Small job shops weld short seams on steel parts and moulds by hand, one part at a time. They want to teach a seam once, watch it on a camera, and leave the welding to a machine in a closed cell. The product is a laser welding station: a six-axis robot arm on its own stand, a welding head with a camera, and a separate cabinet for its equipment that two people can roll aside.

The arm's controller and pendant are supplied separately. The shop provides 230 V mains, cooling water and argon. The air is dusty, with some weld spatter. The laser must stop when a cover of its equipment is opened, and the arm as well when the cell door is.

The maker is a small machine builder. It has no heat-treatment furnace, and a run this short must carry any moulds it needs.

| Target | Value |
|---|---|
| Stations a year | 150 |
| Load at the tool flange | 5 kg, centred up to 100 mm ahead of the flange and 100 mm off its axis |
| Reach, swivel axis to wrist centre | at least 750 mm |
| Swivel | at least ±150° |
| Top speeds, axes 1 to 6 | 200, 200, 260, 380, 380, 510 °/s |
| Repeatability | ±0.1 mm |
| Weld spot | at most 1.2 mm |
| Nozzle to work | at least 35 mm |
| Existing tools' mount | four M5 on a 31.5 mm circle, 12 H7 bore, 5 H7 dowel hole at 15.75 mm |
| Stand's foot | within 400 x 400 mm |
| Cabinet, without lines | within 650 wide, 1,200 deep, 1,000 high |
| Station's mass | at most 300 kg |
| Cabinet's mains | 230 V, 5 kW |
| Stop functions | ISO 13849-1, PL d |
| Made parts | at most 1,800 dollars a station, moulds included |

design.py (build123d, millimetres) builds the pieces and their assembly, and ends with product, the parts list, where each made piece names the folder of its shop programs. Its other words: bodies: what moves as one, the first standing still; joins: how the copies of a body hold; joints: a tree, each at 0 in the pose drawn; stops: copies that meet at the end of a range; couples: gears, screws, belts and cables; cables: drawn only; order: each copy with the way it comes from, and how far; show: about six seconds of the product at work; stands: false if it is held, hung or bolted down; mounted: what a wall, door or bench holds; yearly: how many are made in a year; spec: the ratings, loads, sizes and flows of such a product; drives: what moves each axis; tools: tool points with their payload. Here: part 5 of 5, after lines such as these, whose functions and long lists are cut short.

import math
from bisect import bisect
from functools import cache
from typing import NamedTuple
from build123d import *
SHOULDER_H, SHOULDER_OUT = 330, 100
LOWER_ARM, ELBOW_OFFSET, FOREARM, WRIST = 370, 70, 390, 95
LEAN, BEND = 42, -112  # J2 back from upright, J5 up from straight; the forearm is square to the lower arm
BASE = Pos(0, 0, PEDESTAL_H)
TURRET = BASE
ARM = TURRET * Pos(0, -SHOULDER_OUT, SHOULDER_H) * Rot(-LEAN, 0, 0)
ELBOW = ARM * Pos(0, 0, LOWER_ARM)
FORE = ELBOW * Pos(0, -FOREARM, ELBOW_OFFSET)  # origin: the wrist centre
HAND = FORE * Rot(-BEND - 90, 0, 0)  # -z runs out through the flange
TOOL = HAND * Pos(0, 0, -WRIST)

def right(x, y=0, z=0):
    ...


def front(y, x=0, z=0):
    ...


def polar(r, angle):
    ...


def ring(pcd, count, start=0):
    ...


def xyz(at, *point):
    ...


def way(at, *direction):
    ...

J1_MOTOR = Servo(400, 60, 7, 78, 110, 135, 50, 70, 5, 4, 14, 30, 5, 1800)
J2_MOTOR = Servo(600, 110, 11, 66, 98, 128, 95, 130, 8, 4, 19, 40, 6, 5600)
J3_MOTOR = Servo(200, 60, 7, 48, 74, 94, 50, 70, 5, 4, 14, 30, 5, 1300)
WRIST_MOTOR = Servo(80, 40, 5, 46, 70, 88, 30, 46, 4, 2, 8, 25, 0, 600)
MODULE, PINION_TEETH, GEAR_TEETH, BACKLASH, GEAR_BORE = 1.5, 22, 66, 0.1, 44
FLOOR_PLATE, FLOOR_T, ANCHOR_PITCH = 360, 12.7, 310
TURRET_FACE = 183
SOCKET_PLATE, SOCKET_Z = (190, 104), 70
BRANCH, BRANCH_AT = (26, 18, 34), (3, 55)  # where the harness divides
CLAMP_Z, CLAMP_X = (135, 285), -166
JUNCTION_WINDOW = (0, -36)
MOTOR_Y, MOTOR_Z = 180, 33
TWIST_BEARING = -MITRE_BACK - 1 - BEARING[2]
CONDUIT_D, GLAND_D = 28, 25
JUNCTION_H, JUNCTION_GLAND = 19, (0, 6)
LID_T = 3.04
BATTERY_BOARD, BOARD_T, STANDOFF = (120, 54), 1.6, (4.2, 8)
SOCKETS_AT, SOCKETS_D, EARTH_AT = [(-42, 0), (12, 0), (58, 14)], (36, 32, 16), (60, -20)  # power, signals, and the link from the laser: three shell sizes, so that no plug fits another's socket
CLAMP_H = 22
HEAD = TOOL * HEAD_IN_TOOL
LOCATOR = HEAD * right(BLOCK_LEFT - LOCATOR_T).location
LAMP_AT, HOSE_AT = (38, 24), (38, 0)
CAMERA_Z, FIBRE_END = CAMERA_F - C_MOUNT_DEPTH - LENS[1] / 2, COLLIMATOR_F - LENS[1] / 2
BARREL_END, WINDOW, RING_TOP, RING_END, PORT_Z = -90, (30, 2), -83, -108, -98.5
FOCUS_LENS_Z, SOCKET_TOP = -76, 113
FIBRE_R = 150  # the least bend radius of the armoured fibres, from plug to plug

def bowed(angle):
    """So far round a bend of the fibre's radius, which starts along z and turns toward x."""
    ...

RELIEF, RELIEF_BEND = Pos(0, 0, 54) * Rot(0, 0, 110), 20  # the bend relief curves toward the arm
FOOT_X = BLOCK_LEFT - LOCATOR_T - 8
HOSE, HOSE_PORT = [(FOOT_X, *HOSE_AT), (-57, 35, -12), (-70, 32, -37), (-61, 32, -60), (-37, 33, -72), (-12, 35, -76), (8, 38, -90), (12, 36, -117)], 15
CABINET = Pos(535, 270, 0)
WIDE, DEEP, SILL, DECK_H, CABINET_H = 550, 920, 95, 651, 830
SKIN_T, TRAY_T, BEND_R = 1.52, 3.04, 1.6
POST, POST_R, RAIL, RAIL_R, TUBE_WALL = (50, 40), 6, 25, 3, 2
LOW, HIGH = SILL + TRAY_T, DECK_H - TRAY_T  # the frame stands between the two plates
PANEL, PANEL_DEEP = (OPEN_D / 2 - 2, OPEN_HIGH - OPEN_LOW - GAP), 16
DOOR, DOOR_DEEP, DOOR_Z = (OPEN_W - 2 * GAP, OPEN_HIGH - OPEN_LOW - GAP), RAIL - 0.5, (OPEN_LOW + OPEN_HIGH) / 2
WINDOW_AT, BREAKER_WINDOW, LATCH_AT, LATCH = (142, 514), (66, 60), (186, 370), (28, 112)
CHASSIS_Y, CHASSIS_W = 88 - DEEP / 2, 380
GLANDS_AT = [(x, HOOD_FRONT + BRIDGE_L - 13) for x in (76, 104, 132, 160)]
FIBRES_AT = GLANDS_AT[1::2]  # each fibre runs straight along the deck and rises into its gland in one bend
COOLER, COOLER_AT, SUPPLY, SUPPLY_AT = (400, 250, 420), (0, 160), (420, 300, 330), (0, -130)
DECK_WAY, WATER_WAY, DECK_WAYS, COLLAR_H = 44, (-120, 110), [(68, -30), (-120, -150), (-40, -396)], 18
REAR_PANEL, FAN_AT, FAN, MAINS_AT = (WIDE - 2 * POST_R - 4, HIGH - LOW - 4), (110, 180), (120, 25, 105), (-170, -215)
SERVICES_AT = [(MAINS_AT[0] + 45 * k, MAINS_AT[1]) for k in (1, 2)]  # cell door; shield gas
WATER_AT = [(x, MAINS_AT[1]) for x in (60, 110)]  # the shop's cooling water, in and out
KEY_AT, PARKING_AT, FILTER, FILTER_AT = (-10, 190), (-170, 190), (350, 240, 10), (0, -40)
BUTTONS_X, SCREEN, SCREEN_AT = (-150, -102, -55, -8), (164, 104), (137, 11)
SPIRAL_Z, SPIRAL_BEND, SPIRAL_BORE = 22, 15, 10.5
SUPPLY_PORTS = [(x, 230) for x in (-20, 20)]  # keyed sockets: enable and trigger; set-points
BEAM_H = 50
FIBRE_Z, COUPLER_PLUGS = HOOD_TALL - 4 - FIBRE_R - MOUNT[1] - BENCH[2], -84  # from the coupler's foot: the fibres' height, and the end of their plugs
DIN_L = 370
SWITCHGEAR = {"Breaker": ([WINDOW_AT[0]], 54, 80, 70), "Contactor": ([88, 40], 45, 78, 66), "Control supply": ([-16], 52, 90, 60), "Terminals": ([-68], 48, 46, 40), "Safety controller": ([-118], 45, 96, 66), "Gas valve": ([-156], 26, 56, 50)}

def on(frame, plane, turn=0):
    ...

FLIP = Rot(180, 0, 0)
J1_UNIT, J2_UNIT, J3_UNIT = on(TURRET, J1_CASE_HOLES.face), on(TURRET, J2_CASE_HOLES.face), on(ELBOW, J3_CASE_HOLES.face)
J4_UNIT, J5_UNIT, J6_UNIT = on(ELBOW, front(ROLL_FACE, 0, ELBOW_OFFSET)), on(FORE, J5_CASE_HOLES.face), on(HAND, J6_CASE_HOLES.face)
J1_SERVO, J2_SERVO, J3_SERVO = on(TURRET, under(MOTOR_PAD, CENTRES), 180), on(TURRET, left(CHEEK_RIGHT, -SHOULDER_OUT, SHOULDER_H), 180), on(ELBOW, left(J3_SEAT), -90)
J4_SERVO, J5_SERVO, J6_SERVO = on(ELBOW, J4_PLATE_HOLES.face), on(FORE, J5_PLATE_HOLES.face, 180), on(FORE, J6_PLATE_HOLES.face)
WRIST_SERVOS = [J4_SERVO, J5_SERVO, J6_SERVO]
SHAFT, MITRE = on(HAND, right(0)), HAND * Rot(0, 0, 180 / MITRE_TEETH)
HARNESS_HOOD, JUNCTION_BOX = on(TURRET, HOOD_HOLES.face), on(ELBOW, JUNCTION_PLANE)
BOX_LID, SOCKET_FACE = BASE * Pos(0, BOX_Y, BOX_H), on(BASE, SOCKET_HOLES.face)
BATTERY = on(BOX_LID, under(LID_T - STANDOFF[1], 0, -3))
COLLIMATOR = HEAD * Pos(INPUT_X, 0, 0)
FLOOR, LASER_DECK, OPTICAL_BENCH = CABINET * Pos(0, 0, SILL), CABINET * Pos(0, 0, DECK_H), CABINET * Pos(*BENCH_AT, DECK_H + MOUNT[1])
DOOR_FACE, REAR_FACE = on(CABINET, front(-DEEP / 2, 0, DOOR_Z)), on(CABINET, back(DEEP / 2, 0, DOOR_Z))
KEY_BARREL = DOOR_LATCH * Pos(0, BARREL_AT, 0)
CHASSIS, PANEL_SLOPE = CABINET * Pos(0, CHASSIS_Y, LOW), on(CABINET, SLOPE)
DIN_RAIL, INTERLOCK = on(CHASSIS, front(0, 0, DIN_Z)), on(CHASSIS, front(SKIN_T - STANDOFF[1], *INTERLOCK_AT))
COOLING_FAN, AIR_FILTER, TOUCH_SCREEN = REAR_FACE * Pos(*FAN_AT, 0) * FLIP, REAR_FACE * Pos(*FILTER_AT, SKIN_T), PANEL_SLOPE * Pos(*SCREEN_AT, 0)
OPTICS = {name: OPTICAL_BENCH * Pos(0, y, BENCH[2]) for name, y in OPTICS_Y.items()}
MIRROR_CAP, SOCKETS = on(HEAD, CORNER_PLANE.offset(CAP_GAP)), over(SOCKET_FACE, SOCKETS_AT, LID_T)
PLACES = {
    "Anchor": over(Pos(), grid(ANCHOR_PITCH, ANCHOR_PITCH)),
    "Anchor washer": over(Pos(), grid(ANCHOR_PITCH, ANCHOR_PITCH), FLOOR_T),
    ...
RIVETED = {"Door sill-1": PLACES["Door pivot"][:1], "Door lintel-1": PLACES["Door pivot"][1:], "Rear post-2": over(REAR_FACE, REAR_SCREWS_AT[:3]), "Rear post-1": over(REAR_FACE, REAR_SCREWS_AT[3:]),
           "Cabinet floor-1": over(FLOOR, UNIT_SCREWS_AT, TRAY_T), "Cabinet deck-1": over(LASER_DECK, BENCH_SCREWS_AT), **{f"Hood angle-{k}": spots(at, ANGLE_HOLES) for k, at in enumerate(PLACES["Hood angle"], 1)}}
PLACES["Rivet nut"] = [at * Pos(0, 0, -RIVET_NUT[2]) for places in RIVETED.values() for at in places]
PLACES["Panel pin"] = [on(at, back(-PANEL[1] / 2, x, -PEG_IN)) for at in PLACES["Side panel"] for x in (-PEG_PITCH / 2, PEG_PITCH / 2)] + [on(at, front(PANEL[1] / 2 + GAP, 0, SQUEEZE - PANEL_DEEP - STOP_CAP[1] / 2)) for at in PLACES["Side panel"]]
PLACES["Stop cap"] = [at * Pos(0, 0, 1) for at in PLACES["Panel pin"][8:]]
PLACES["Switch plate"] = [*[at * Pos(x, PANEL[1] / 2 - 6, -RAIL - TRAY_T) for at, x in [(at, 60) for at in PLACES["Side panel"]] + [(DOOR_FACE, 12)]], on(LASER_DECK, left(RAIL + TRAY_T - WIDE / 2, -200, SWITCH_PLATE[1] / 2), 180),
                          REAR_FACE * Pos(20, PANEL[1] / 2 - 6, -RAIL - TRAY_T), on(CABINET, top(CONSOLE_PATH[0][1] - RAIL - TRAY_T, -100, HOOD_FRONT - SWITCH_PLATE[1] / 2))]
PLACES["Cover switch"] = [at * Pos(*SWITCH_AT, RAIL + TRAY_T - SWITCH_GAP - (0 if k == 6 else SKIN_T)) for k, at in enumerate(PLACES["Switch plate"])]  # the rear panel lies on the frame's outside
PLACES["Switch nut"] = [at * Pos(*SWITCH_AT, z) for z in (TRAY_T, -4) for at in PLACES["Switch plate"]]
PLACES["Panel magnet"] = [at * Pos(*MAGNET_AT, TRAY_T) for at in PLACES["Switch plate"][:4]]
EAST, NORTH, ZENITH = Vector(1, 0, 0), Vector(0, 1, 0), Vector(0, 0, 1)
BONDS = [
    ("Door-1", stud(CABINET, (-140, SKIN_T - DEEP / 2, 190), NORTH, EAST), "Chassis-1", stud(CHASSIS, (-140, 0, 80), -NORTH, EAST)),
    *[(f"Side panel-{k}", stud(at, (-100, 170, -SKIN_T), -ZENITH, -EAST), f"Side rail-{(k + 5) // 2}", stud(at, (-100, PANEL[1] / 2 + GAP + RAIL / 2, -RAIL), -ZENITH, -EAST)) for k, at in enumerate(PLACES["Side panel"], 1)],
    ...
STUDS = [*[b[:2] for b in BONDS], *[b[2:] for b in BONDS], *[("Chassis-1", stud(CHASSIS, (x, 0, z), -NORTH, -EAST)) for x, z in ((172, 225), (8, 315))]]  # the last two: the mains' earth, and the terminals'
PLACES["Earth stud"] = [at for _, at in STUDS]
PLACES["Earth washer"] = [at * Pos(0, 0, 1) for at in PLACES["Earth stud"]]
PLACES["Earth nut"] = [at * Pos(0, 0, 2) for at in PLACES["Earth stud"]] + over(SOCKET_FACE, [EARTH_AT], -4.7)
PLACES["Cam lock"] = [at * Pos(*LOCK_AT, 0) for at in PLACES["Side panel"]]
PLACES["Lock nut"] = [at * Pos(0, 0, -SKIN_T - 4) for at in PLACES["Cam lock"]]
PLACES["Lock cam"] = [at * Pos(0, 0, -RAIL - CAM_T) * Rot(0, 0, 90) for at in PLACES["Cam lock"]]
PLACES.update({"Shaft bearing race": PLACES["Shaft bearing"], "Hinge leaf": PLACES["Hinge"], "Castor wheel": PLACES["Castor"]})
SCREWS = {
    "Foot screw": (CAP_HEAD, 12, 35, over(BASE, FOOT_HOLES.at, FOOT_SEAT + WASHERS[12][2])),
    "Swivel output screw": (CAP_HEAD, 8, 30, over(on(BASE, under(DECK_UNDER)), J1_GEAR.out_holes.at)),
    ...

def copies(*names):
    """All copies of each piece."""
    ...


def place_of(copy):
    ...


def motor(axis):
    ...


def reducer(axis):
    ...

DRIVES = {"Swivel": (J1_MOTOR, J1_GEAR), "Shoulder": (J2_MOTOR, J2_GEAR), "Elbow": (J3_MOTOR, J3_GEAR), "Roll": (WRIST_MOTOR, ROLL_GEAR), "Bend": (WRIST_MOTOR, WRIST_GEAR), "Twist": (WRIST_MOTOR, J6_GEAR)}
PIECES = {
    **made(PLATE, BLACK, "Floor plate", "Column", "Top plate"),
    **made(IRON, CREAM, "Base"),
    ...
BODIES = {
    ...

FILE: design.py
    "turret": copies("Turret", "Swivel reducer case", "Swivel seal", "Swivel case screw", *motor("Swivel")[:3], "Swivel motor screw", "Cable tube", "Harness branch", "Branch screw", "Harness hood", "Grommet", "Harness hood screw", "Conduit gland-1", "Conduit nut-1", "Grease nipple", "Vent plug", "Eyebolt",
                     "Shoulder reducer case", "Shoulder seal", "Shoulder case screw", *motor("Shoulder")[:3], "Shoulder motor screw"),
    "swivel input": copies("Swivel reducer input", "Centre gear", "Centre gear screw", "Lip seal"),
    "swivel rotor": copies("Swivel rotor", "Motor key-1", "Pinion", "Pinion washer", "Pinion screw"),
    "shoulder rotor": copies("Shoulder rotor", "Shoulder key", "Shoulder reducer input", "Shoulder shaft screw"),
    "lower arm": copies("Lower arm", "Shoulder reducer output", "Shoulder output screw", "Elbow reducer output", "Elbow output screw", "Shoulder bore cap", "Elbow bore cap", "Shoulder cap", "Elbow cap", "Cap screw", "Arm cover", "Arm cover screw", "Clamp half", "Clamp screw", "Buffer-2", "Buffer-3"),
    "elbow": copies("Elbow housing", "Elbow reducer case", "Elbow seal", "Elbow case screw", *motor("Elbow")[:3], "Elbow motor screw", "Motor cover", "Motor cover screw", "Junction box", "Junction box screw", "Junction lid", "Junction lid screw",
                    "Conduit gland-2", "Conduit nut-2", "Roll plate", "Roll dowel", "Roll plate screw", "Roll hatch", "Hatch screw", "Roll reducer case", "Roll case screw", *motor("Roll")[:3], "Roll motor plate", *copies("Wrist motor screw")[:2], *copies("Tension screw")[:2], "Roll belt"),
    "elbow rotor": copies("Elbow rotor", "Motor key-2", "Elbow reducer input", "Elbow shaft screw"),
    "roll input": copies("Roll reducer input", "Sleeve pulley-1", "Sleeve screw-1"),
    "roll rotor": copies("Roll rotor", "Small-bore pulley-1", "Pulley screw-1"),
    "forearm": copies("Forearm", "Roll liner", "Roll reducer output", "Roll output screw", "Bend reducer case", "Bend case screw", *motor("Bend")[:3], *motor("Twist")[:3], "Motor plate", *copies("Wrist motor screw")[2:], *copies("Tension screw")[2:],
                      "Forearm belt", "Belt cover", "Belt cover screw", "Cable guard", "Guard screw"),
    "bend input": copies("Bend reducer input", "Sleeve pulley-2", "Sleeve screw-2", "Shaft bearing race-1"),
    "bend rotor": copies("Bend rotor", "Small-bore pulley-2", "Pulley screw-2"),
    "twist rotor": copies("Twist rotor", "Small-bore pulley-3", "Pulley screw-3"),
    "wrist": copies("Wrist body", "Bend reducer output", "Bend output screw", "Shaft bearing race-2", "Twist reducer case", "Twist case screw", "Gear cover", "Gear cover screw", "Grease cover", "Grease cover screw"),
    "twist shaft": copies("Twist shaft", "Shaft bearing", "Shaft shim", "Small-bore pulley-4", "Pulley screw-4", "Mitre gear-1", "Mitre screw-1"),
    "twist input": copies("Twist reducer input", "Mitre gear-2", "Mitre screw-2"),
    "tool": copies("Tool flange", "Twist reducer output", "Flange screw", "Head bracket", "Bracket dowel", "Bracket screw", "Locating plate", "Web screw", "Mirror block", "Block screw", "Mirror cap", "Mirror cap screw", "Fold mirror", "Splitter holder",
                   "Head dowel", "Mirror seal", "Tilt screw", "Barrel screw", "Fibre nut",
                   "Beam splitter", "Holder screw", "Camera tube", "Camera", "Collimator barrel", "Camera lens", "Collimator lens", "Knob", "Fibre socket", "Focus barrel", "Focus lens", "Lens ring", "Window seal", "Window", "Gas ring", "Nozzle", "Gas fitting", "Gooseneck", "Lamp", "Gas hose"),
    "door": copies("Door", "Door stay", "Earth stud-1", "Earth washer-1", "Earth nut-1", "Latch", "Latch screw"),
    "latch": copies("Key barrel", "Latch cam", "Cam screw-5"),
}


def joined(kind, to, *names):
    return [[c, to, kind] for c in copies(*names)]


JOINS = [
    *joined("weld", "Column-1", "Floor plate", "Top plate"),
    *joined("weld", "Cabinet floor-1", "Front post", "Rear post", "Side rail-1", "Side rail-2", "Rear rail-1", "Door sill", "Chassis", "Weld nut"),
    *joined("weld", "Cabinet deck-1", "Front post", "Rear post", "Side rail-3", "Side rail-4", "Rear rail-2", "Door lintel", "Chassis", "Hood angle", "Gland bridge", "Hood front"),
    *[[c, to, "weld"] for c, (to, _) in zip(copies("Earth stud"), STUDS)], *[[c, f"Side rail-{k}", "weld"] for c, k in zip(copies("Panel pin"), [1] * 4 + [2] * 4 + [3] * 2 + [4] * 2)],
    *joined("weld", "Door-1", "Door stay"), *joined("weld", "Door sill-1", "Door stop"), *joined("weld", "Laser hood-1", "Hood back"), *joined("weld", "Gland bridge-1", "Hood front"), *joined("weld", "Console-1", "Console end", "Console stay"),
    *[[c, to, "weld"] for c, to in zip(copies("Switch plate"), ["Side rail-3"] * 2 + ["Side rail-4"] * 2 + ["Door lintel-1", "Cabinet deck-1", "Rear rail-2", "Hood front-1"])],
    *joined("press", "Box lid-1", "Battery standoff"), *joined("press", "Chassis-1", "Interlock standoff", "Clinch nut-3", "Clinch nut-4"), *joined("press", "Console-1", "Leaf nut", "Clinch nut-1", "Clinch nut-2"),
    *joined("press", "Head bracket-1", "Head dowel-1", "Head dowel-2"), *joined("press", "Mirror block-1", "Head dowel-3", "Head dowel-4"), *joined("press", "Top plate-1", "Foot dowel"), *joined("press", "Elbow housing-1", "Roll dowel"),
    *joined("press", "Centre gear-1", "Lip seal"), *joined("press", "Forearm-1", "Roll liner"), *[[f"{axis} bore cap-1", f"{axis} reducer output-1", "press"] for axis in ("Shoulder", "Elbow")],
    *[[nut, to, "crimp"] for nut, to in zip(copies("Rivet nut"), [to for to, places in RIVETED.items() for _ in places])], *joined("crimp", "Door lintel-1", "Hinge nut"),
    *joined("glue", "Mirror cap-1", "Fold mirror"), *joined("glue", "Splitter holder-1", "Beam splitter"), *joined("glue", "Camera tube-1", "Camera lens"), *joined("glue", "Collimator barrel-1", "Collimator lens"),
    *joined("glue", "Turret-1", "Cable tube"), *[[cap, pin, "glue"] for cap, pin in zip(copies("Stop cap"), copies("Panel pin")[8:])],
    *joined("snap", "Laser hood-1", "Hood grip"), *joined("clamp", "Mounting rail-1", *SWITCHGEAR),
]


def hinge(name, parent, child, frame, limits=None, **more):
    """About the frame's z."""
    return {"name": name, "type": "hinge", "on": parent, "moves": child, "at": xyz(frame), "axis": way(frame), **({"range": limits} if limits else {}), **more}


JOINTS = [  # the bare arm's ranges; with the fibre on, the controller holds swivel, roll and twist to what it allows
    hinge("swivel", "frame", "turret", TURRET * Pos(0, 0, TURRET_FACE), [-170, 170]),
    hinge("shoulder", "turret", "lower arm", J2_UNIT, [-125 - LEAN, 90 - LEAN]),
    hinge("elbow", "lower arm", "elbow", J3_UNIT, [-65, 165]),
    hinge("roll", "elbow", "forearm", J4_UNIT, [-190, 190]),
    hinge("bend", "forearm", "wrist", J5_UNIT * FLIP, [-120 - BEND, 120 - BEND]),
    hinge("twist", "wrist", "tool", J6_UNIT, [-360, 360], after={"bend": -BEND}),  # the head clears the forearm once the wrist is straight
    *[hinge(body, parent, body, frame) for body, parent, frame in (
        ("swivel input", "turret", J1_UNIT), ("swivel rotor", "turret", J1_SERVO), ("shoulder rotor", "turret", J2_SERVO), ("elbow rotor", "elbow", J3_SERVO), ("roll input", "elbow", J4_UNIT), ("roll rotor", "elbow", J4_SERVO),
        ("bend input", "forearm", J5_UNIT * FLIP), ("bend rotor", "forearm", J5_SERVO), ("twist input", "wrist", J6_UNIT), ("twist shaft", "wrist", SHAFT * Pos(0, 0, TWIST_BEARING) * FLIP), ("twist rotor", "forearm", J6_SERVO))],
    hinge("door", "frame", "door", PLACES["Door pivot"][0], [-90, 0], after={"latch": 90}, holds_by="hand"),
    hinge("latch", "door", "latch", KEY_BARREL, [0, 90], holds_by=["Key barrel-1", "Latch-1"]),
]


def geared(axis, follower, sign):
    return {"follows": follower, "drive": axis.lower(), "ratio": sign * DRIVES[axis][1].ratio, "between": copies(*reducer(axis)[:0:-1]), "unit": True}


COUPLES = [
    geared("Swivel", "swivel input", -1), geared("Shoulder", "shoulder rotor", 1), geared("Elbow", "elbow rotor", 1), geared("Roll", "roll input", -1), geared("Bend", "bend input", -1), geared("Twist", "twist input", -1),
    {"follows": "swivel rotor", "drive": "swivel input", "ratio": -GEAR_TEETH / PINION_TEETH, "between": ["Pinion-1", "Centre gear-1"]},
    {"follows": "roll rotor", "drive": "roll input", "between": ["Small-bore pulley-1", "Sleeve pulley-1"], "belt": "Roll belt-1"},
    {"follows": "bend rotor", "drive": "bend input", "between": ["Small-bore pulley-2", "Sleeve pulley-2"], "belt": "Forearm belt-1"},
    {"follows": "twist shaft", "drive": "twist input", "ratio": -1, "between": ["Mitre gear-1", "Mitre gear-2"]},
    {"follows": "twist rotor", "drive": "twist shaft", "between": ["Small-bore pulley-3", "Small-bore pulley-4"], "belt": "Forearm belt-2"},  # this rotor also turns with the bend, degree for degree
]
RATINGS = {"Swivel": (122, 366, 200), "Shoulder": (185, 490, 200), "Elbow": (61, 183, 260), "Roll": (15, 45, 380), "Bend": (15, 45, 380), "Twist": (7, 21, 510)}  # N m rated and peak, degrees a second


# ---------------------------------------------------------------- order of assembly
def put(frame, travel, *names):
    """Along the frame's z; from the other side if the travel is negative."""
    return {"put": copies(*names), "from": way(frame, 0, 0, math.copysign(1, travel)), "travel": abs(travel)}


def first(*names):
    return {"put": copies(*names)}


def fit(*names, travel=25):
    """Each copy along its own axis; those that look the same way go in together."""
    steps = {}
    for c in copies(*names):
        length = SCREWS[c.rsplit("-", 1)[0]][2] + 12 if c.rsplit("-", 1)[0] in SCREWS else travel
        step = put(place_of(c), length, c)
        steps.setdefault((c.rsplit("-", 1)[0], *(round(v, 3) + 0.0 for v in step["from"])), {**step, "put": []})["put"].append(c)
    return list(steps.values())


def group(name, *steps):
    return {"group": name, "steps": [s for step in steps for s in (step if isinstance(step, list) else [step])]}

def wrist_drive(axis, k):
    at = WRIST_SERVOS[k]
    return group(f"{axis.lower()} motor", first(*motor(axis)), put(at, 30, f"Motor plate-{k}" if k else "Roll motor plate"), fit(*copies("Wrist motor screw")[2 * k:2 * k + 2]), put(at, 15, f"Small-bore pulley-{k + 1}"), fit(f"Pulley screw-{k + 1}"))


def along(copy, *moves):
    return {"put": [copy], "path": [list(move) for move in moves]}


def singly(name, travel):
    return [put(place_of(c), travel, c) for c in copies(name)]


def hang_panel(k, at):
    """The panel is set over its pins at a slant, and swung in."""
    inward = [-65 * v for v in way(at)]
    return [group(f"panel {k}", first(f"Side panel-{k}"), earthed(f"Side panel-{k}"), put(at, 30, f"Cam lock-{k}"), put(at, -30, f"Lock nut-{k}")),
            {**along(f"@panel {k}", (0, 0, 10), [-v for v in inward]), "turn": {"at": xyz(at, 0, -PANEL[1] / 2, 0), "axis": way(at, 1, 0, 0), "angle": 6}},
            *[along(f"{name}-{k}", inward, (0, 0, -20), (0, DEEP, 0)) for name in ("Lock cam", "Cam screw")]]


def earthed(*hosts):
    return [put(at, 12, f"{name}-{k}") for k, (to, at) in enumerate(STUDS, 1) if to in hosts for name in ("Earth stud", "Earth washer", "Earth nut")]


def wound(*names):
    """An endless belt is hooked behind the outer flange of one pulley and, with the motor slid in, pushed sideways onto the other."""
    return {"put": copies(*names), "in_place": "wound"}


UP, AHEAD, ASIDE = Pos(), front(0).location, right(0).location
ORDER = group(
    "station",
    first("Floor plate"), put(UP, 20, "Column"), put(UP, 20, "Top plate"), fit("Foot dowel"), put(UP, -60, "Anchor"), fit("Anchor washer", "Anchor nut", travel=40),
    group("swivel reducer", first(*reducer("Swivel")), put(UP, 30, "Swivel seal"), put(UP, 20, "Centre gear"), fit("Centre gear screw"), put(UP, 10, "Lip seal"), put(UP, 60, "Turret"), fit("Swivel case screw")),
    group("swivel motor", first(*motor("Swivel")), put(J1_SERVO * Rot(0, 90, 0), 10, "Motor key-1"), put(J1_SERVO, 35, "Pinion"), put(J1_SERVO, 10, "Pinion washer"), fit("Pinion screw")),
    group("shoulder reducer", first(*reducer("Shoulder")), put(J2_UNIT, -50, "Shoulder seal")),
    group("shoulder motor", first(*motor("Shoulder")), put(J2_SERVO * Rot(0, 90, 0), 10, "Shoulder key")),
    group("elbow reducer", first(*reducer("Elbow")), put(J3_UNIT, -30, "Elbow seal")),
    group("elbow motor", first(*motor("Elbow")), put(J3_SERVO * Rot(0, 90, 0), 10, "Motor key-2")),
    *[wrist_drive(axis, k) for k, axis in enumerate(("Roll", "Bend", "Twist"))],
    group("roll reducer", first(*reducer("Roll")), put(J4_UNIT, -20, "Sleeve pulley-1"), fit("Sleeve screw-1")),
    group("bend reducer", first(*reducer("Bend")), put(J5_UNIT, -20, "Sleeve pulley-2"), fit("Sleeve screw-2"), put(J5_UNIT, -10, "Shaft bearing-1", "Shaft bearing race-1")),
    group("twist shaft", first("Twist shaft"), put(SHAFT, 20, "Mitre gear-1"), fit("Mitre screw-1"), put(SHAFT, -80, "Shaft shim-2")),
    group("twist reducer", first(*reducer("Twist")), put(HAND, 20, "Mitre gear-2"), fit("Mitre screw-2"), put(J6_UNIT, 10, "Tool flange"), fit("Flange screw")),
    group("elbow", first("Elbow housing"), fit("Roll dowel"), put(J3_UNIT, 40, "@elbow reducer"), fit("Elbow case screw"), put(J3_UNIT, -120, "@elbow motor"), fit("Elbow motor screw", "Elbow shaft screw"), put(J3_UNIT, 15, "Elbow bore cap"),
          put(J4_UNIT, 130, "@roll motor"), put(J4_UNIT, 30, "Roll belt"), put(J4_UNIT, 15, "Roll plate"), fit("Roll plate screw"), put(J4_UNIT, 40, "@roll reducer"), fit("Roll case screw"), singly("Tension screw", 45)[:2],
          put(J4_UNIT, 15, "Roll hatch"), fit("Hatch screw"), put(JUNCTION_BOX, 10, "Junction box"), fit("Junction box screw")),
    group("battery", first("Box lid"), fit("Battery standoff", travel=-15), put(BATTERY, 10, "Battery board"), fit("Battery screw")),
    group("sockets", first("Socket plate"), put(SOCKET_FACE, 30, "Socket", "Signal socket", "Link socket"), put(SOCKET_FACE, -25, "Socket nut", "Signal nut", "Gland nut-1"), fit("Earth screw"), put(SOCKET_FACE, -15, copies("Earth nut")[-1])),
    group("harness hood", first("Harness hood"), fit("Grommet", "Conduit gland-1"), along("Conduit nut-1", (10, 0, 0), (0, 0, -45))),
    group("junction lid", first("Junction lid"), fit("Conduit gland-2"), fit("Conduit nut-2", travel=-15)),
    group("arm", first("Base"), put(UP, 70, "@swivel reducer"), fit("Swivel output screw"), put(UP, 50, "@swivel motor"), fit("Swivel motor screw"), put(UP, 120, "Cable tube"), fit("Grease nipple", "Vent plug", "Buffer-1"), put(UP, 20, "Eyebolt"),
          put(J2_UNIT, 50, "@shoulder reducer"), fit("Shoulder case screw"), put(J2_UNIT, -50, "@shoulder motor"), fit("Shoulder motor screw", "Shoulder shaft screw"), put(J2_UNIT, 15, "Shoulder bore cap"),
          group("lower arm", first("Lower arm"), fit("Buffer-2", "Buffer-3"), put(J2_UNIT, 10, "Arm cover"), fit("Arm cover screw")), put(J2_UNIT, 50, "@lower arm"), fit("Shoulder output screw"), put(J3_UNIT, -50, "@elbow"), fit("Elbow output screw"),
          group("forearm", first("Forearm"), put(J4_UNIT, 130, "Roll liner")), put(J4_UNIT, 60, "@forearm"), fit("Roll output screw"), put(J5_UNIT, 50, "@bend reducer"), fit("Bend case screw"), put(J5_UNIT, 20, "Wrist body"), fit("Bend output screw"),
          put(SHAFT, 25, "Shaft bearing-2", "Shaft bearing race-2"), put(SHAFT, 110, "@twist shaft"), put(SHAFT, -20, "Shaft shim-1"), put(SHAFT, -20, "Small-bore pulley-4"), fit("Pulley screw-4"), put(J6_UNIT, 80, "@twist reducer"), fit("Twist case screw"),
          put(J5_SERVO, 130, "@bend motor"), put(J6_SERVO, 130, "@twist motor"), wound("Forearm belt"), fit(*copies("Tension screw")[2:]),
          put(J5_SERVO, 15, "Belt cover"), fit("Belt cover screw"), put(SHAFT, 110, "Cable guard"), fit("Guard screw"), put(SHAFT, 70, "Gear cover"), fit("Gear cover screw"), put(SHAFT, -3, "Grease cover"), fit("Grease cover screw"),
          put(J3_UNIT, -40, "Motor cover"), fit("Motor cover screw"), put(JUNCTION_BOX, 20, "@junction lid"), fit("Junction lid screw"), put(J2_UNIT, 10, "Shoulder cap", "Elbow cap"), fit("Cap screw"),
          fit("Clamp half-1", "Clamp half-2"), fit("Clamp half-3", "Clamp half-4", travel=-25), fit("Clamp screw"), put(UP, 10, "Harness branch"), fit("Branch screw"), put(UP, 40, "@harness hood"), singly("Harness hood screw", 55),
          put(UP, 40, "@battery"), fit("Box lid screw"), put(SOCKET_FACE, 30, "@sockets"), fit("Socket plate screw")),
    put(UP, 20, "@arm"), singly("Foot washer", 20), singly("Foot screw", 45),
    group("mirror cap", first("Mirror cap"), put(MIRROR_CAP, -10, "Fold mirror"), put(MIRROR_CAP, -15, "Mirror seal"), fit("Tilt screw")),
    group("splitter", first("Splitter holder"), put(HEAD, -30, "Beam splitter")),
    group("camera", first("Camera tube"), put(HEAD, -15, "Camera lens"), put(HEAD, 15, "Camera")),
    group("collimator", first("Collimator barrel"), put(HEAD, -20, "Collimator lens"), put(HEAD, 95, "Fibre socket", "Fibre nut"), put(HEAD * AHEAD, 15, "Knob")),
    group("gas ring", first("Gas ring"), put(HEAD, 15, "Window"), put(HEAD, 15, "Window seal"), put(HEAD, -20, "Nozzle"), fit("Gas fitting")),
    group("head", first("Mirror block"), fit("Head dowel-3", "Head dowel-4"), put(MIRROR_CAP, 25, "@mirror cap"), fit("Mirror cap screw"), put(HEAD, 60, "@splitter"), fit("Holder screw"), put(HEAD, 15, "@camera"), put(HEAD, 25, "@collimator"), fit("Barrel screw"),
          put(HEAD, -15, "Focus barrel"), put(HEAD, -20, "Focus lens"), put(HEAD, -15, "Lens ring"), put(HEAD, -15, "@gas ring"), put(LOCATOR, -10, "Locating plate"), fit("Block screw"), put(LOCATOR, -15, "Gooseneck", "Lamp"), along("Gas hose-1", (-9, 0, 0), [40 * v for v in way(HEAD, 0, 1, 0)])),
    group("bracket", first("Head bracket"), fit("Head dowel-1", "Head dowel-2")), put(TOOL, -20, "Bracket dowel"), put(TOOL, -15, "@bracket"), fit("Bracket screw"), along("@head", (9, 0, 0), [80 * v for v in way(HEAD * AHEAD)]), fit("Web screw"),
    group("chassis", first("Chassis"), fit("Interlock standoff", travel=-15), fit("Clinch nut-3", "Clinch nut-4"), earthed("Chassis-1")),
    group("switchgear", first("Mounting rail"), [put(ASIDE, -DIN_L, c) for c in copies(*SWITCHGEAR)]),
    group("laser hood", first("Laser hood"), put(UP, -200, "Hood back"), earthed("Hood back-1"), fit("Hood grip")),
    group("bridge", first("Gland bridge"), put(UP, -200, "Hood front"), put(AHEAD, 10, "Switch plate-8")),
    group("resonator", first("Laser mirror-1"), *[[put(AHEAD, -15, f"Beam tube-{k}"), put(AHEAD, -15, unit)] for k, unit in enumerate(("Pump chamber", "Laser mirror-2", "Shutter", "Fibre coupler"), 1)]),
    group("console", first("Console"), fit("Leaf nut", "Clinch nut-1", "Clinch nut-2"), put(ASIDE, -10, "Console end-1"), put(ASIDE, 10, "Console end-2"), put(AHEAD, -90, "Console stay"), earthed("Console end-1"),
          put(PANEL_SLOPE, 45, "Stop button", "Red button", "Green button", "Touch screen"), fit(*copies("Button nut")[:4], travel=-40), fit("Screen screw"), put(UP, -15, "Hinge", "Hinge leaf"), fit("Leaf screw")),
    group("rear panel", first("Rear panel"), earthed("Rear panel-1"), put(COOLING_FAN, 10, "Fan"), fit("Fan screw", "Cable gland", "Large gland"), put(REAR_FACE, 50, "Key switch", "Parking socket", "Air filter"), fit("Filter screw"),
          fit(*copies("Gland nut")[1:3], "Large gland nut", "Button nut-5", travel=-45)),
    group("door", first("Door"), put(AHEAD, -30, "Door stay"), earthed("Door-1"), put(DOOR_FACE, 50, "Latch", "Key barrel"), fit("Latch screw")),
    group("cabinet", first("Cabinet floor"), put(UP, -20, "Weld nut"), put(UP, 20, "Front post", "Rear post", "@chassis"), put(UP, 30, "Side rail-1", "Side rail-2", "Rear rail-1", "Door sill"), put(UP, 30, "Door stop"),
          put(UP, 30, "Side rail-3", "Side rail-4", "Rear rail-2", "Door lintel"), fit(*copies("Switch plate")[:5], "Switch plate-7", travel=-10), earthed("Side rail-3", "Side rail-4", "Rear rail-2"), put(UP, 30, "Cabinet deck"), earthed("Cabinet deck-1"),
          put(UP, 10, "Hood angle", "Switch plate-6", "@bridge"), singly("Panel pin", 15), singly("Stop cap", 15),
          put(UP, -40, "Castor", "Castor wheel"), fit(*copies("Floor nut")[:4], travel=35),
          *[[group(f"foot {k}", first(f"Levelling foot-{k}"), put(UP, 60, f"Floor nut-{k + 4}")), put(UP, -50, f"@foot {k}")] for k in range(1, 5)],
          singly("Rivet nut", 15), fit("Hinge nut", "Deck grommet", "Collared grommet"), put(AHEAD, 15, "Edge trim", "Hood grommet"), fit("Strain relief"), fit(*copies("Gland nut")[3:], travel=-15),
          *[[group(f"switch {k}", first(f"Cover switch-{k}"), put(at, 30, f"Switch nut-{k}")), put(at, 35, f"@switch {k}"), put(at, -30, f"Switch nut-{k + 8}")] for k, at in enumerate(PLACES["Cover switch"], 1)], fit("Panel magnet", "Magnet screw"),
          {"put": copies("Cooler", "Lamp supply"), "path": [[0, 0, RAIL + 15], [WIDE, 0, 0]]}, singly("Unit screw", 40),
          put(AHEAD, 100, "@switchgear", "Interlock board"), fit("Rail screw", "Interlock screw"), fit("Bench mount"), put(UP, 10, "Optical bench"), fit("Bench screw"),
          put(UP, 40, "@resonator"), fit("Optics screw"), put(UP, 130, "@laser hood"), fit("Laser hood screw"), put(UP, 200, "@console"), fit("Hinge screw", "Stay screw"), put(ASIDE, 10, "Stay nut"),
          [along(c, (0, 0, -50), (0, -100, 0)) for c in copies("Console screw")],
          put(UP, 10, "Door washer"), {**put(AHEAD, 120, "@door"), "turn": {"at": xyz(PLACES["Door pivot"][0]), "axis": way(UP), "angle": -45}},
          [along(f"Door pivot-{k}", (0, 0, z), (0, 45, 0), (-200, 0, 0)) for k, z in ((1, 25), (2, -25))], put(DOOR_FACE, -10, "Latch cam"), fit("Cam screw-5"),
          *[hang_panel(k, at) for k, at in enumerate(PLACES["Side panel"], 1)], put(REAR_FACE, 40, "@rear panel"), fit("Rear panel screw")),
    put(ASIDE, 100, "@cabinet"),
)["steps"]


# ---------------------------------------------------------------- cables
def run(body, frame, *points):
    """Corners, between which a cable is laid straight."""
    return [(body, Vector(xyz(frame, *p)), False) for p in points]


def swing(body, frame, *points):
    """Points through which a cable hangs free."""
    return [(body, p, True) for _, p, _ in run(body, frame, *points)]


def bow(body, frame, *angles):
    """Points on a bend of the fibre's radius, each with its heading."""
    return [(body, Vector(xyz(frame * bowed(angle))), Vector(way(frame * bowed(angle)))) for angle in angles]


def cable(d, finish, *runs):
    stops = [stop for r in runs for stop in r]
    legs = [b[1] - a[1] for a, b in zip(stops, stops[1:])]
    heading = lambda free, along: free if isinstance(free, Vector) else along
    through = [(*stops[0][:2], legs[0])]
    for (body, p, free), a, b in zip(stops[1:], legs, legs[1:]):
        early = min(6 * d * math.tan(math.radians(a.get_angle(b)) / 2) + 1, 0.49 * a.length, (0.85 if b is legs[-1] else 0.49) * b.length)
        through += [(body, p, heading(free, a.normalized() + b.normalized()))] if free else [(body, p - a.normalized() * early, a), (body, p + b.normalized() * early, b)]
    through += [(*stops[-1][:2], heading(stops[-1][2], legs[-1]))]
    return {"d": d, "finish": finish, "through": [[body, xyz(Pos(p)), xyz(Pos(along.normalized()))] for body, p, along in through]}


def sleeve(d, finish, stops):
    """Round the bundle, from the second of these stops to the last but one."""
    drawn = cable(d, finish, stops)
    return {**drawn, "through": drawn["through"][1:-1]}


def beside(stops, gap):
    """Alongside, on one side or the other."""
    ways = [b[1] - a[1] for a, b in zip([stops[0], *stops], [*stops[1:], stops[-1]])]
    return [(body, p + along.cross(NORTH).normalized() * gap, free) for (body, p, free), along in zip(stops, ways)]


def plugged(body, at, m, k):
    """An angled plug on a motor's power socket (0) or its encoder socket (1). A wrist motor's power lead leaves along the motor, out of its window."""
    x, y, z = m.sockets[k]
    if m is WRIST_MOTOR and not k:
        return run(body, at, (x, y - 2, z - 22), (x, y - m.plug[1] / 2, z - m.plug[0] / 2))
    return run(body, at, (x, y + m.plug[0] / 6, z))


SPIRALS = [at * Pos(0, 0, SPIRAL_Z) for at in PLACES["Strain relief"]]


def outlet(k, x=0):
    """Up through gland k and its spiral."""
    at = SPIRALS[k] * Pos(x, 0, 0)
    return run("frame", at, (0, 0, -60 - SPIRAL_Z)) + bow("frame", at, 0, SPIRAL_BEND)


def fibre(k, arch):
    """From its plug on the coupler, along the deck, up through gland k, and so many degrees over."""
    x, y = GLANDS_AT[k]
    plug = Vector(xyz(LASER_DECK.inverse() * OPTICS["Fibre coupler"], x, COUPLER_PLUGS, FIBRE_Z))
    rise = on(LASER_DECK, front(y + FIBRE_R, x, plug.Z), 90)
    return swing("frame", LASER_DECK, tuple(plug)) + bow("frame", rise, *range(0, 91, 15)) + bow("frame", SPIRALS[k], *range(0, arch + 1, 15))


def junction(k, loop=0):
    """Lead k of eight, from the conduit through the junction box into the elbow; loop: the side on which it has slack, for drawing its motor out."""
    x, y = ring(11, 8, 22.5)[k]
    z = 8.5 + y / 3
    slack = [(u * loop, v, 10.5 + 2.5 * loop) for u, v in ((-5, 52), (22, 52), (22, -14))] if loop else []
    return run("elbow", JUNCTION_BOX, (x, JUNCTION_GLAND[1] + y, 30), (x, JUNCTION_GLAND[1] + y, z), *slack, (1.5 * x, JUNCTION_WINDOW[1] - y, z), (1.5 * x, JUNCTION_WINDOW[1] - y, -24 - y))


def terminal(name, x=0, side=1, deep=30, out=45, k=0):
    """Out of the top of a unit on the rail, or out of its underside."""
    middles, _, high, _ = SWITCHGEAR[name]
    return run("frame", DIN_RAIL, (middles[k] + x, side * high / 2, deep), (middles[k] + x, side * (high / 2 + out), deep))


def on_board(x, y):
    return run("frame", INTERLOCK, (x, y, BOARD_T + 4), (x, y + math.copysign(35, y), BOARD_T + 10))


def inside(*points):
    return run("frame", CABINET, *points)


def service(at, d):
    """From the floor, in through a gland of the rear panel."""
    floor = d / 2 - DOOR_Z - at[1]
    return run("frame", REAR_FACE * Pos(*at, 0), (0, floor, 420), (0, floor, 210), (0, 0, 110), (0, 0, -65))


def lug(body, at):
    return swing(body, at, (5, 0, 2), (30, 0, 8))


def strap(body, cover, frame):
    """An earth wire, with slack for opening the cover."""
    a, b = (Vector(xyz(at, 30, 0, 8)) for at in (cover, frame))
    return cable(3, EARTH, lug(body, cover), swing("frame", UP, tuple((a + b) / 2 + Vector(way(frame, 1, 0, 0)) * (a - b).length * 0.8)), lug("frame", frame)[::-1])


def through_chassis(x, z):
    return inside((x, CHASSIS_Y - 36, z), (x, CHASSIS_Y + 42, z))


def through_deck(k, dx, dy):
    """Up through one of the collared ways."""
    x, y = DECK_WAYS[k]
    return inside((x + dx, y + dy, DECK_H - 30), (x + dx, y + dy, DECK_H + 45))


def to_console(k, x, behind):
    """Lead k of six, up to the back of a button or of the screen."""
    return through_deck(2, 4.6 * k - 12, -9) + run("frame", PANEL_SLOPE, (x, 0, -75), (x, 0, -behind))


def cover_lead(k, *corners):
    """From cover switch k, round the chassis's left edge, to the safety controller."""
    z = 584 + 4 * k
    tail = run("frame", PLACES["Cover switch"][k], (0, 0, -50), (0, 0, -70))
    return cable(3, RUBBER, tail, *corners, inside((-204, CHASSIS_Y + 40 - 2 * k, z), (-204, CHASSIS_Y - 12, z)), terminal("Safety controller", 5 * k - 18, 1, 12, z - 562)[::-1])


def tie(finish, stops, k, wide, high):
    """Round the bundle at its stop k; drawn as a cord."""
    (body, p, _), near = stops[k], stops[max(k - 1, 0):k + 2]
    along = near[-1][1] - near[0][1]
    across = Plane(p, along.cross(NORTH), along).location
    return cable(1, finish, swing(body, across, *[(wide * u, high * v, 0) for u, v in ring(1, 12) + ring(1, 1)]))


RUBBER, EARTH, ORANGE, GREEN, BLUE, BROWN = "black rubber", "#b8c030 plastic", "#d9772b plastic", "#3f9e48 plastic", "#1f4fa8 plastic", "#3a2a20 plastic"
CONDUIT_X, BESIDE_CONDUIT, TIES_Z = CLAMP_X - CLAMP_H, 20, (195, 225)
TIE = [*[polar(CONDUIT_D / 2 + 0.7, angle) for angle in range(150, 400, 40)], (2, BESIDE_CONDUIT + 3), (-6, BESIDE_CONDUIT + 5), (-14.5, BESIDE_CONDUIT + 2)]
# The bundle touches the conduit at its ties, and bows away from it to pass both clamps
TIED, TIE_ANGLE = ARM * Pos(CONDUIT_X - 6, BESIDE_CONDUIT - 0.5, sum(TIES_Z) / 2) * Rot(0, 0, 90), math.degrees(math.asin((TIES_Z[1] - TIES_Z[0]) / 2 / FIBRE_R))
INTO_HEAD = COLLIMATOR * Pos(0, 0, SOCKET_TOP) * RELIEF * FLIP
DRESS = [*bow("frame", SPIRALS[1], 60, 75, 90, 105),
         *swing("frame", UP, (307, -102, 917), (259, -97, 860), (234, -70, 794), (230, 70, 629), (177, 136, 577), (80, 177, 556), (-19, 164, 564)),
         *swing("turret", UP, (-137, 69, 619)),
         *swing("lower arm", UP, (-183, 20, 710)), *bow("lower arm", TIED, -24, -TIE_ANGLE, TIE_ANGLE, 24),
         *swing("elbow", UP, (-224, 264, 1055), (-201, 302, 1129), (-146, 307, 1200), (-55, 256, 1272)),
         *swing("forearm", UP, (-3, 145, 1343)),
         *bow("tool", INTO_HEAD, -90, -75)]
COIL = [(-140 - 0.6 * k + 22 * math.sin(k * math.pi / 4), -100 - 80 * math.sin(k * math.pi / 4), 496 + (88 - k / 3) * math.cos(k * math.pi / 4)) for k in range(-1, 25)]
# Rails: 200 V three-phase for the motors and 24 V 2 A for the brakes come from the arm's own controller, at the base's power socket; 5 V 1 A for the encoders at the
#   signal socket, backed by the battery board's 3.6 V. Peak currents: J1 8.5 A, J2 12 A, J3 4.7 A, J4 to J6 2.6 A each; cores of 0.5 mm2 to J1, 0.75 to J2 and 0.2 beyond
#   bear these while the arm speeds up, and a third of them for good.
# Each motor has one drive channel, one brake output and an earth core (orange lead), and each encoder one serial input (black lead).
# Cabinet: 230 V 25 A from the mains through the 32 A breaker with its residual-current trip, and through two contactors in series to the lamp supply, all in 4 mm2;
#   through the terminals' 10 A fuses to the cooler and the 24 V 2.5 A control supply. The mains' earth core has a stud of its own on the welded frame.
# 24 V, fused on the interlock board, feeds screen, fan, camera, work lamp, beam switch, gas valve and the safety controller, 2 A in all.
# The safety controller takes each of its inputs in two tested channels, and reads back the contactors' mirror contacts and the shutter's position:
#   the stop button opens both contactors, shuts the shutter, and opens both stop channels of the arm's controller, which cuts the drives and lets the brakes fall in;
#   an open panel, door, hood or console opens both contactors and shuts the shutter;
#   the open cell door shuts the shutter, blocks the pulses and opens the arm's two guard channels, until it is shut and the reset button outside it, on the same lead, is pressed.
# The laser is armed with the cell open: key on, then the first green button, which lights. The red button, the cooler's flow switch or the break monitor disarms it.
#   The operator leaves, shuts and resets the cell, and starts the arm from its controller. The second green button lights as the emission warning; pressed, it tests the gas.
# The screen sets the pulses' energy, width and rate over RS-485, and chooses the coupler's outlet. The arm's trigger starts pulses and gas, so the shutter takes no beam between welds.
# The link carries the stop and guard channels, ready and trigger to the base, and on through the signal socket to the arm's controller.
# The lamp's 4 kW leave with the shop's water; the fan airs the supplies.
CABLES = [
    # the arm's harness, from the sockets up through J1 to the hood
    *[cable(d, finish, run("frame", SOCKET_FACE * Pos(*at, 0), (0, 0, -19), (0, 0, -60)), run("frame", BASE, (x, 110, SOCKET_Z), (x, 3.5, SOCKET_Z)), run("turret", HARNESS_HOOD, (x, 3.5, -40), (x, 3.5, 26), (x + 2, BRANCH_AT[1] - BRANCH[1] / 2, 26)))
      for d, finish, at, x in ((11, ORANGE, SOCKETS_AT[0], 6), (9, RUBBER, SOCKETS_AT[1], -6))],
    cable(3, RUBBER, run("frame", BATTERY, (-45, 0, BOARD_T + 6), (-45, 0, 35)), run("frame", SOCKET_FACE * Pos(*SOCKETS_AT[1], 0), (8, 8, -42), (8, 8, -19))),
    cable(5, RUBBER, run("frame", SOCKETS[2], (0, 0, -22), (0, 0, -58)), run("frame", SOCKETS[1], (8, -4, -58), (8, -4, -22))),  # the link's cores
    cable(6, ORANGE, run("turret", HARNESS_HOOD, (BRANCH_AT[0] + BRANCH[0] / 2, 49, 24), (42, 49, 24)), plugged("turret", J1_SERVO, J1_MOTOR, 0)),
    cable(5, RUBBER, run("turret", HARNESS_HOOD, (BRANCH_AT[0] + BRANCH[0] / 2, 56, 24), (54, 56, 24), (66, 48, 80)), plugged("turret", J1_SERVO, J1_MOTOR, 1)),
    *[cable(d, finish, run("frame", SOCKET_FACE * Pos(*SOCKETS_AT[k], 0), (0, -10, -19), (0, -10, -60)), run("frame", BASE, (x, 110, SOCKET_Z - 12), (x, -6, SOCKET_Z - 12)),
            run("turret", HARNESS_HOOD, (x, -6, -40), (x, -6, 24), (x + 2, -52 + x, 24), (56 + x, -60 + x, 11 + x), (52 + 2 * x, -SHOULDER_OUT, 11 + x)), plugged("turret", J2_SERVO, J2_MOTOR, k)) for d, finish, x, k in ((7, ORANGE, 2.5, 0), (5, RUBBER, 9, 1))],
    # the conduit, which carries the eight leads of J3 to J6; its lower loop has slack for all of the shoulder's range
    cable(14, RUBBER, run("turret", PLACES["Conduit gland"][0], (0, 0, -11.5), (0, 0, 26))),
    cable(CONDUIT_D, BROWN, run("turret", PLACES["Conduit gland"][0], (0, 0, 26), (0, 0, 74)), swing("turret", UP, (-132, 20, 634)), swing("lower arm", UP, (-174, -67, 665), (-188, -85, 741)),
          run("lower arm", ARM, (CONDUIT_X, 0, CLAMP_Z[0] - 15), (CONDUIT_X, 0, CLAMP_Z[1] + 55)), swing("lower arm", UP, (-216, 172, 1035)), swing("elbow", UP, (-214, 168, 1100), (-180, 162, 1152)), swing("elbow", PLACES["Conduit gland"][1], (0, 0, 26))),
    cable(4, ORANGE, junction(4, -1), plugged("elbow", J4_SERVO, WRIST_MOTOR, 0)),
    cable(4, RUBBER, junction(0, 1), plugged("elbow", J4_SERVO, WRIST_MOTOR, 1)),
    cable(4, ORANGE, junction(1), run("elbow", ELBOW, (-22, -68, 100), (-22, -62, 35)), plugged("elbow", J3_SERVO, J3_MOTOR, 0)),
    cable(4, RUBBER, junction(2), run("elbow", ELBOW, (-14, -64, 100), (-14, -54, 30), (-4, -43, 10)), plugged("elbow", J3_SERVO, J3_MOTOR, 1)),
    *[cable(4, RUBBER if k else ORANGE, junction(lead), run("elbow", ELBOW * Pos(x, 0, z), (-22, -82, 101), (-7, -96, ELBOW_OFFSET), (0, -126, ELBOW_OFFSET)), run("forearm", FORE, (x, MOTOR_Y + 4, z)), plugged("forearm", at, WRIST_MOTOR, k))
      for at, k, lead, x, z in ((J5_SERVO, 0, 3, -2.6, 2.6), (J5_SERVO, 1, 5, 2.6, 2.6), (J6_SERVO, 0, 6, -2.6, -2.6), (J6_SERVO, 1, 7, 2.6, -2.6))],
    # fibre, camera line and gas tube, from the cabinet along the arm to the head
    cable(8, GREEN, fibre(1, 45), DRESS, bow("tool", INTO_HEAD, -60, -45, -30, -RELIEF_BEND)),
    cable(5, RUBBER, run("frame", TOUCH_SCREEN, (-40, 0, -28), (-40, 0, -70)), inside((GLANDS_AT[0][0], -370, 715), (GLANDS_AT[0][0] - 2.5, GLANDS_AT[0][1], 715)), outlet(0, 2.5), beside(DRESS, 6.5),
          swing("tool", HEAD, (38, 55, 283), (50, 30, 225), (36, 24, 192), (14, 12, 196)), run("tool", HEAD, (-11, 0, 200), (-11, 0, CAMERA_Z + 63))),
    cable(4, BLUE, terminal("Gas valve", out=88), inside((-45, -388, 630), (-45, -388, 698), (66, -365, 698), (GLANDS_AT[0][0] + 2.5, GLANDS_AT[0][1], 698)), outlet(0, -2.5), swing("frame", UP, (596, -35, 955)), beside(DRESS, -6),
          swing("tool", HEAD, (26, 64, 268), (62, 28, 200), (76, 14, 140), (72, 22, 95), (52, 34, 40), (42, 34, -40), (34.5, 10, -70)), run("tool", HEAD, (34.5, 0, PORT_Z + 12))),
    sleeve(22, RUBBER, DRESS[-4:]),  # their sleeve over the wrist
    *[cable(1.5, "black plastic", swing("lower arm", ARM * Pos(CONDUIT_X, 0, z), *[(*p, 0) for p in TIE + TIE[:1]])) for z in TIES_Z],  # the ties that hold them to the conduit, drawn as cords
    *[tie("black plastic", DRESS, k, 20, 12) for k in (0, 3, 4, 6, 7, 17, 19)], tie("white plastic", DRESS, len(DRESS) - 1, 20, 13), *[tie("white plastic", swing("frame", UP, *COIL), k, 25, 21) for k in (9, 12, 14)],
    cable(4, RUBBER, swing("tool", HEAD, (-34.5, 0, PORT_Z + 12), (-36, -6, -72), (-44, -26, -42), (-44, -22, -12), *[(FOOT_X, HOSE_AT[0] - HOSE_PORT + y, HOSE_AT[1]) for y in (-22, -4, 8)])),
    cable(3, RUBBER, swing("tool", HEAD, (8, 0, CAMERA_Z + 63), (2, 16, 164), (-8, 34, 130), (-28, 54, 60), (FOOT_X, LAMP_AT[0] + 8.5, LAMP_AT[1]))),  # the work lamp's lead
    # the controller's cable, coiled; the earth lead; the link; the spare fibre, which is parked on the rear panel
    cable(13, RUBBER, run("frame", SOCKET_FACE * Pos(*SOCKETS_AT[1], 0), (0, 0, LID_T + 8), (0, 0, 80)), run("frame", UP, (-75, 320, 548), (-105, 170, 548), (-152, 50, 545)), swing("frame", UP, *COIL)),
    cable(4, RUBBER, run("frame", SOCKET_FACE * Pos(*EARTH_AT, 0), (0, 0, LID_T + 5), (0, 0, 30), (25, -90, 20)), swing("frame", UP, (-112, 80, 325), (-124, 60, 255), (-111, 80, 180), (-125, 135, 70), (-ANCHOR_PITCH / 2, ANCHOR_PITCH / 2, 38))),
    cable(7, RUBBER, terminal("Safety controller", 12, 1, 30, 44), inside((-33, -388, 608), (-33, -388, 688), (90, -378, 692), (100, -322, 700), (*GLANDS_AT[2], 730)), outlet(2), swing("frame", UP, (684, -46, 909), (712, -50, 913), (785, -20, 882), (850, 0, 815)),
          run("frame", UP, (850, 150, 300), (870, 500, 4), (870, 820, 4), (60, 820, 4), (-58, 420, 380)), run("frame", SOCKETS[2], (0, 0, 100), (0, 0, 8))),
    cable(8, GREEN, fibre(3, 165), swing("frame", UP, (889, 102, 543), (871, 253, 344), (877, 509, 243), (882, 691, 215), (875, 948, 217), (828, 1100, 305), (763, 1121, 437), (712, 1019, 545)),
          bow("frame", REAR_FACE * Pos(*PARKING_AT, SKIN_T + 80) * FLIP, 0)),
    # in the cabinet: mains and earth, the shop's water, shield gas
    cable(13, RUBBER, service(MAINS_AT, 13), inside((240, 335, 160), (240, -305, 160), (160, -305, 248), (78, -305, 248), (78, -415, 248), (WINDOW_AT[0], -415, 310)), terminal("Breaker", 0, -1)[::-1]),
    cable(5, EARTH, swing("frame", CABINET, (110, -412, 280), (112, -394, 312)), lug("frame", STUDS[-2][1])[::-1]),
    cable(5, EARTH, terminal("Terminals", 16, -1), lug("frame", STUDS[-1][1])[::-1]),

    *[strap("door" if name == "Door-1" else "frame", cover, frame) for name, cover, _, frame in BONDS],
    *[core for finish, x in ((BROWN, 0), (BLUE, 7)) for core in (
        cable(5, finish, terminal("Breaker", -10, 1, 30 + x), terminal("Contactor", 0, 1, 30 + x)[::-1]),
        cable(5, finish, terminal("Contactor", x, -1, out=32), run("frame", DIN_RAIL, (80 + x, -71, 79), (48 + x, 71, 79)), terminal("Contactor", x, 1, out=32, k=1)[::-1]),
        cable(5, finish, terminal("Breaker", 10, 1, 10 + x, 31), terminal("Terminals", 10, 1, 10 + x, 48)[::-1]))],
    cable(13, RUBBER, terminal("Contactor", 8, -1, k=1), inside((48, -420, 250), (48, -325, 250), (140, -325, 540), (140, -190, 540), (140, -190, LOW + SUPPLY[2] + 24))),
    cable(7, RUBBER, terminal("Terminals", -8, 1, 26, 50), terminal("Control supply", 0, 1, 34, 28)[::-1]),
    cable(7, RUBBER, terminal("Terminals", 0, -1), inside((-62, -425, 330)), through_chassis(-34, 236), inside((-238, -300, 260), (-238, 110, 260), (-COOLER[0] / 2, 130, 260))),
    *[cable(13, BLUE, service(at, 13), inside((-at[0], COOLER_AT[1] + COOLER[1] / 2 + 18, DOOR_Z + at[1]))) for at in WATER_AT],
    cable(6, BLUE, service(SERVICES_AT[1], 6), inside((228, 360, 210), (228, -292, 210), (100, -292, 285)), through_chassis(-86, 260)[::-1], inside((-160, -408, 280), (-160, -402, 400)), terminal("Gas valve", 0, -1)[::-1]),
    # the safety controller's inputs and outputs
    cable(7, RUBBER, service(SERVICES_AT[0], 7), inside((235, 350, 185), (235, -322, 185), (120, -322, 205)), through_chassis(-20, 234)[::-1], inside((-20, -432, 290), (-132, -425, 370)), terminal("Safety controller", -14, -1, 44)[::-1]),
    cable(4, RUBBER, terminal("Safety controller", 12, 1, 44, 28), to_console(0, BUTTONS_X[0], 38)),
    cover_lead(0, inside((201, CHASSIS_Y + 40, 584))), cover_lead(1, inside((196, CHASSIS_Y + 38, 588))), cover_lead(2), cover_lead(3), cover_lead(5, through_deck(1, -10, -6)[::-1]), cover_lead(6, inside((-190, 380, 612))),
    cable(3, RUBBER, run("frame", PLACES["Cover switch"][4], (0, 0, -50), (0, 0, -76)), terminal("Safety controller", 16, 1, 8, 34)[::-1]),
    cable(3, RUBBER, run("frame", PLACES["Cover switch"][7], (0, 0, -50), (0, 0, -70)), through_deck(2, -16, 0)[::-1], terminal("Safety controller", 0, 1, 30, 50)[::-1]),
    *[cable(4, RUBBER, terminal("Safety controller", 16 - 6 * k, -1, 12, 26 + 5 * k), terminal("Contactor", -14, -1, 12, 35 + 5 * k, 1 - k)[::-1]) for k in (0, 1)],
    cable(4, RUBBER, terminal("Safety controller", -4, -1, 44), inside((-122, -424, 290)), through_chassis(-96, 246), inside((-150, -325, 560)), through_deck(1, 0, 8), run("frame", OPTICS["Shutter"], (-70, 0, 12), (-25, 0, 20))),
    # the interlock board's leads: supply, safety controller, the link's trigger, gas valve, console, lamp supply, fan, key, flow switch, coupler
    cable(4, RUBBER, terminal("Control supply", 0, -1, 42, 25), on_board(30, 28)[::-1]),
    *[cable(4, RUBBER, terminal("Safety controller", x + 28, -1)[:1], on_board(x, 28)[::-1]) for x in (-20, -33)],
    cable(3, RUBBER, terminal("Gas valve", 8, -1)[:1], on_board(-42, 28)[::-1]),
    *[cable(4, RUBBER, on_board(4.5 * k - 9, 28), inside((-99 + 4.5 * k, -452, 455), (-64 + 4.5 * k, -452, 590)), to_console(k, x, 28 if x > 0 else 38)) for k, x in enumerate((*BUTTONS_X[1:], SCREEN_AT[0]), 1)],
    cable(4, RUBBER, on_board(0, -28), through_chassis(-62, 240), *[inside((x, y, LOW + z)) for x, z in SUPPLY_PORTS[:1] for y in (CHASSIS_Y + 34, SUPPLY_AT[1] - SUPPLY[1] / 2 - 16)]),
    cable(3, RUBBER, on_board(-20, -28), through_chassis(-72, 240), inside((-185, -320, 575), (-185, 380, 590)), run("frame", COOLING_FAN, (85, 0, 20), (FAN[0] / 2, 0, 12))),
    cable(3, RUBBER, on_board(-30, -28), through_chassis(-80, 240), inside((-176, -312, 570), (-176, 370, 570)), run("frame", REAR_FACE * Pos(*KEY_AT, SKIN_T), (0, 0, -90), (0, 0, -38))),
    cable(3, RUBBER, on_board(12, -28), through_chassis(-52, 232), inside((-226, -325, 300), (-226, 70, 300), (-COOLER[0] / 2, 90, 300))),
    cable(4, RUBBER, on_board(26, -28), through_chassis(-44, 250), inside((-125, -325, 560)), through_deck(1, 8, -4), run("frame", OPTICS["Fibre coupler"], (-85, 0, 4), (-22, 0, 20))),
    # the screen's lines to the lamp supply and to the coupler's beam switch
    cable(4, RUBBER, to_console(5, SCREEN_AT[0] + 60, 28)[::-1], inside((-38, -452, 590), (-38, -452, 440), (8, -408, 300)), through_chassis(8, 236), *[inside((x, y, LOW + z)) for x, z in SUPPLY_PORTS[1:] for y in (CHASSIS_Y + 34, SUPPLY_AT[1] - SUPPLY[1] / 2 - 16)]),
    cable(4, RUBBER, run("frame", TOUCH_SCREEN, (-55, 0, -28), (-55, 0, -62)), inside((62, -375, 722), (56, -250, 722), (132, -110, 728)), run("frame", OPTICS["Fibre coupler"], (sum(x for x, _ in FIBRES_AT) / 2, 16, BEAM_H))),
    # lamp leads and cooling water
    *[cable(8, RUBBER, inside((140 + x, -80, LOW + SUPPLY[2] + 24), (140 + x, -80, 540), (DECK_WAYS[0][0], DECK_WAYS[0][1] + x, 590), (DECK_WAYS[0][0], DECK_WAYS[0][1] + x, 746)), run("frame", OPTICS["Pump chamber"], (75, y, 60), (25, y, 60))) for x, y in ((-7, -70), (7, 70))],
    *[cable(12, BLUE, inside((WATER_WAY[0] + 2.5 * x, COOLER_AT[1], LOW + COOLER[2] + 18), (WATER_WAY[0] + 2.5 * x, COOLER_AT[1], 570), (WATER_WAY[0] + x, WATER_WAY[1], 620), (WATER_WAY[0] + x, WATER_WAY[1], 686 + z)),
            run("frame", OPTICS["Pump chamber"], (-105, y, z), (-25, y, z))) for x, y, z in ((-8, -50, 58), (8, 50, 38))],
]

product = {
    "name": "Laser welding station with six-axis arm",
    "yearly": 150,
    "pieces": PIECES,
    "bodies": BODIES,
    "joins": JOINS,
    "joints": JOINTS,
    "stops": [{"joint": "door", "at": -90, "between": ["Door stay-1", "Door stop-2"]}],
    "couples": COUPLES,
    "drives": [{"joint": axis.lower(), "by": [f"{axis} stator-1", f"{axis} rotor-1"], "rated": rated, "peak": peak, "speed": speed, "brake": True, **({"with": "bend"} if axis == "Twist" else {})} for axis, (rated, peak, speed) in RATINGS.items()],
    "tools": [{"on": "Tool flange-1", "at": xyz(TOOL), "payload_kg": 5}],
    "cables": CABLES,
    "order": ORDER,
    "show": [{"move": {"swivel": -40, "shoulder": -55, "elbow": -5, "bend": 60}, "seconds": 1.3},
             {"light": True, "seconds": 0.2},
             {"move": {"swivel": -25, "shoulder": -110, "elbow": 85, "bend": 25, "twist": -15}, "seconds": 1.8, "steady": True},
             {"move": {"swivel": 15, "roll": 25, "twist": 45}, "seconds": 1.5},
             {"light": False, "seconds": 0.1},
             {"move": {axis.lower(): 0 for axis in DRIVES}, "seconds": 1.4}],
    "stands": False,  # the pedestal is anchored; the cabinet stands free on its feet
    "mounted": copies("Floor plate", "Anchor"),
    "spec": {"grams": 249000, "volts": 230, "watts": 5000,
             "flows": [{"of": "argon", "bar": 0.1, "in": xyz(PLACES["Gas fitting"][1], 0, 10, 13), "out": xyz(PLACES["Gas fitting"][0], 0, 10, 13), "bore": 1}]},
}
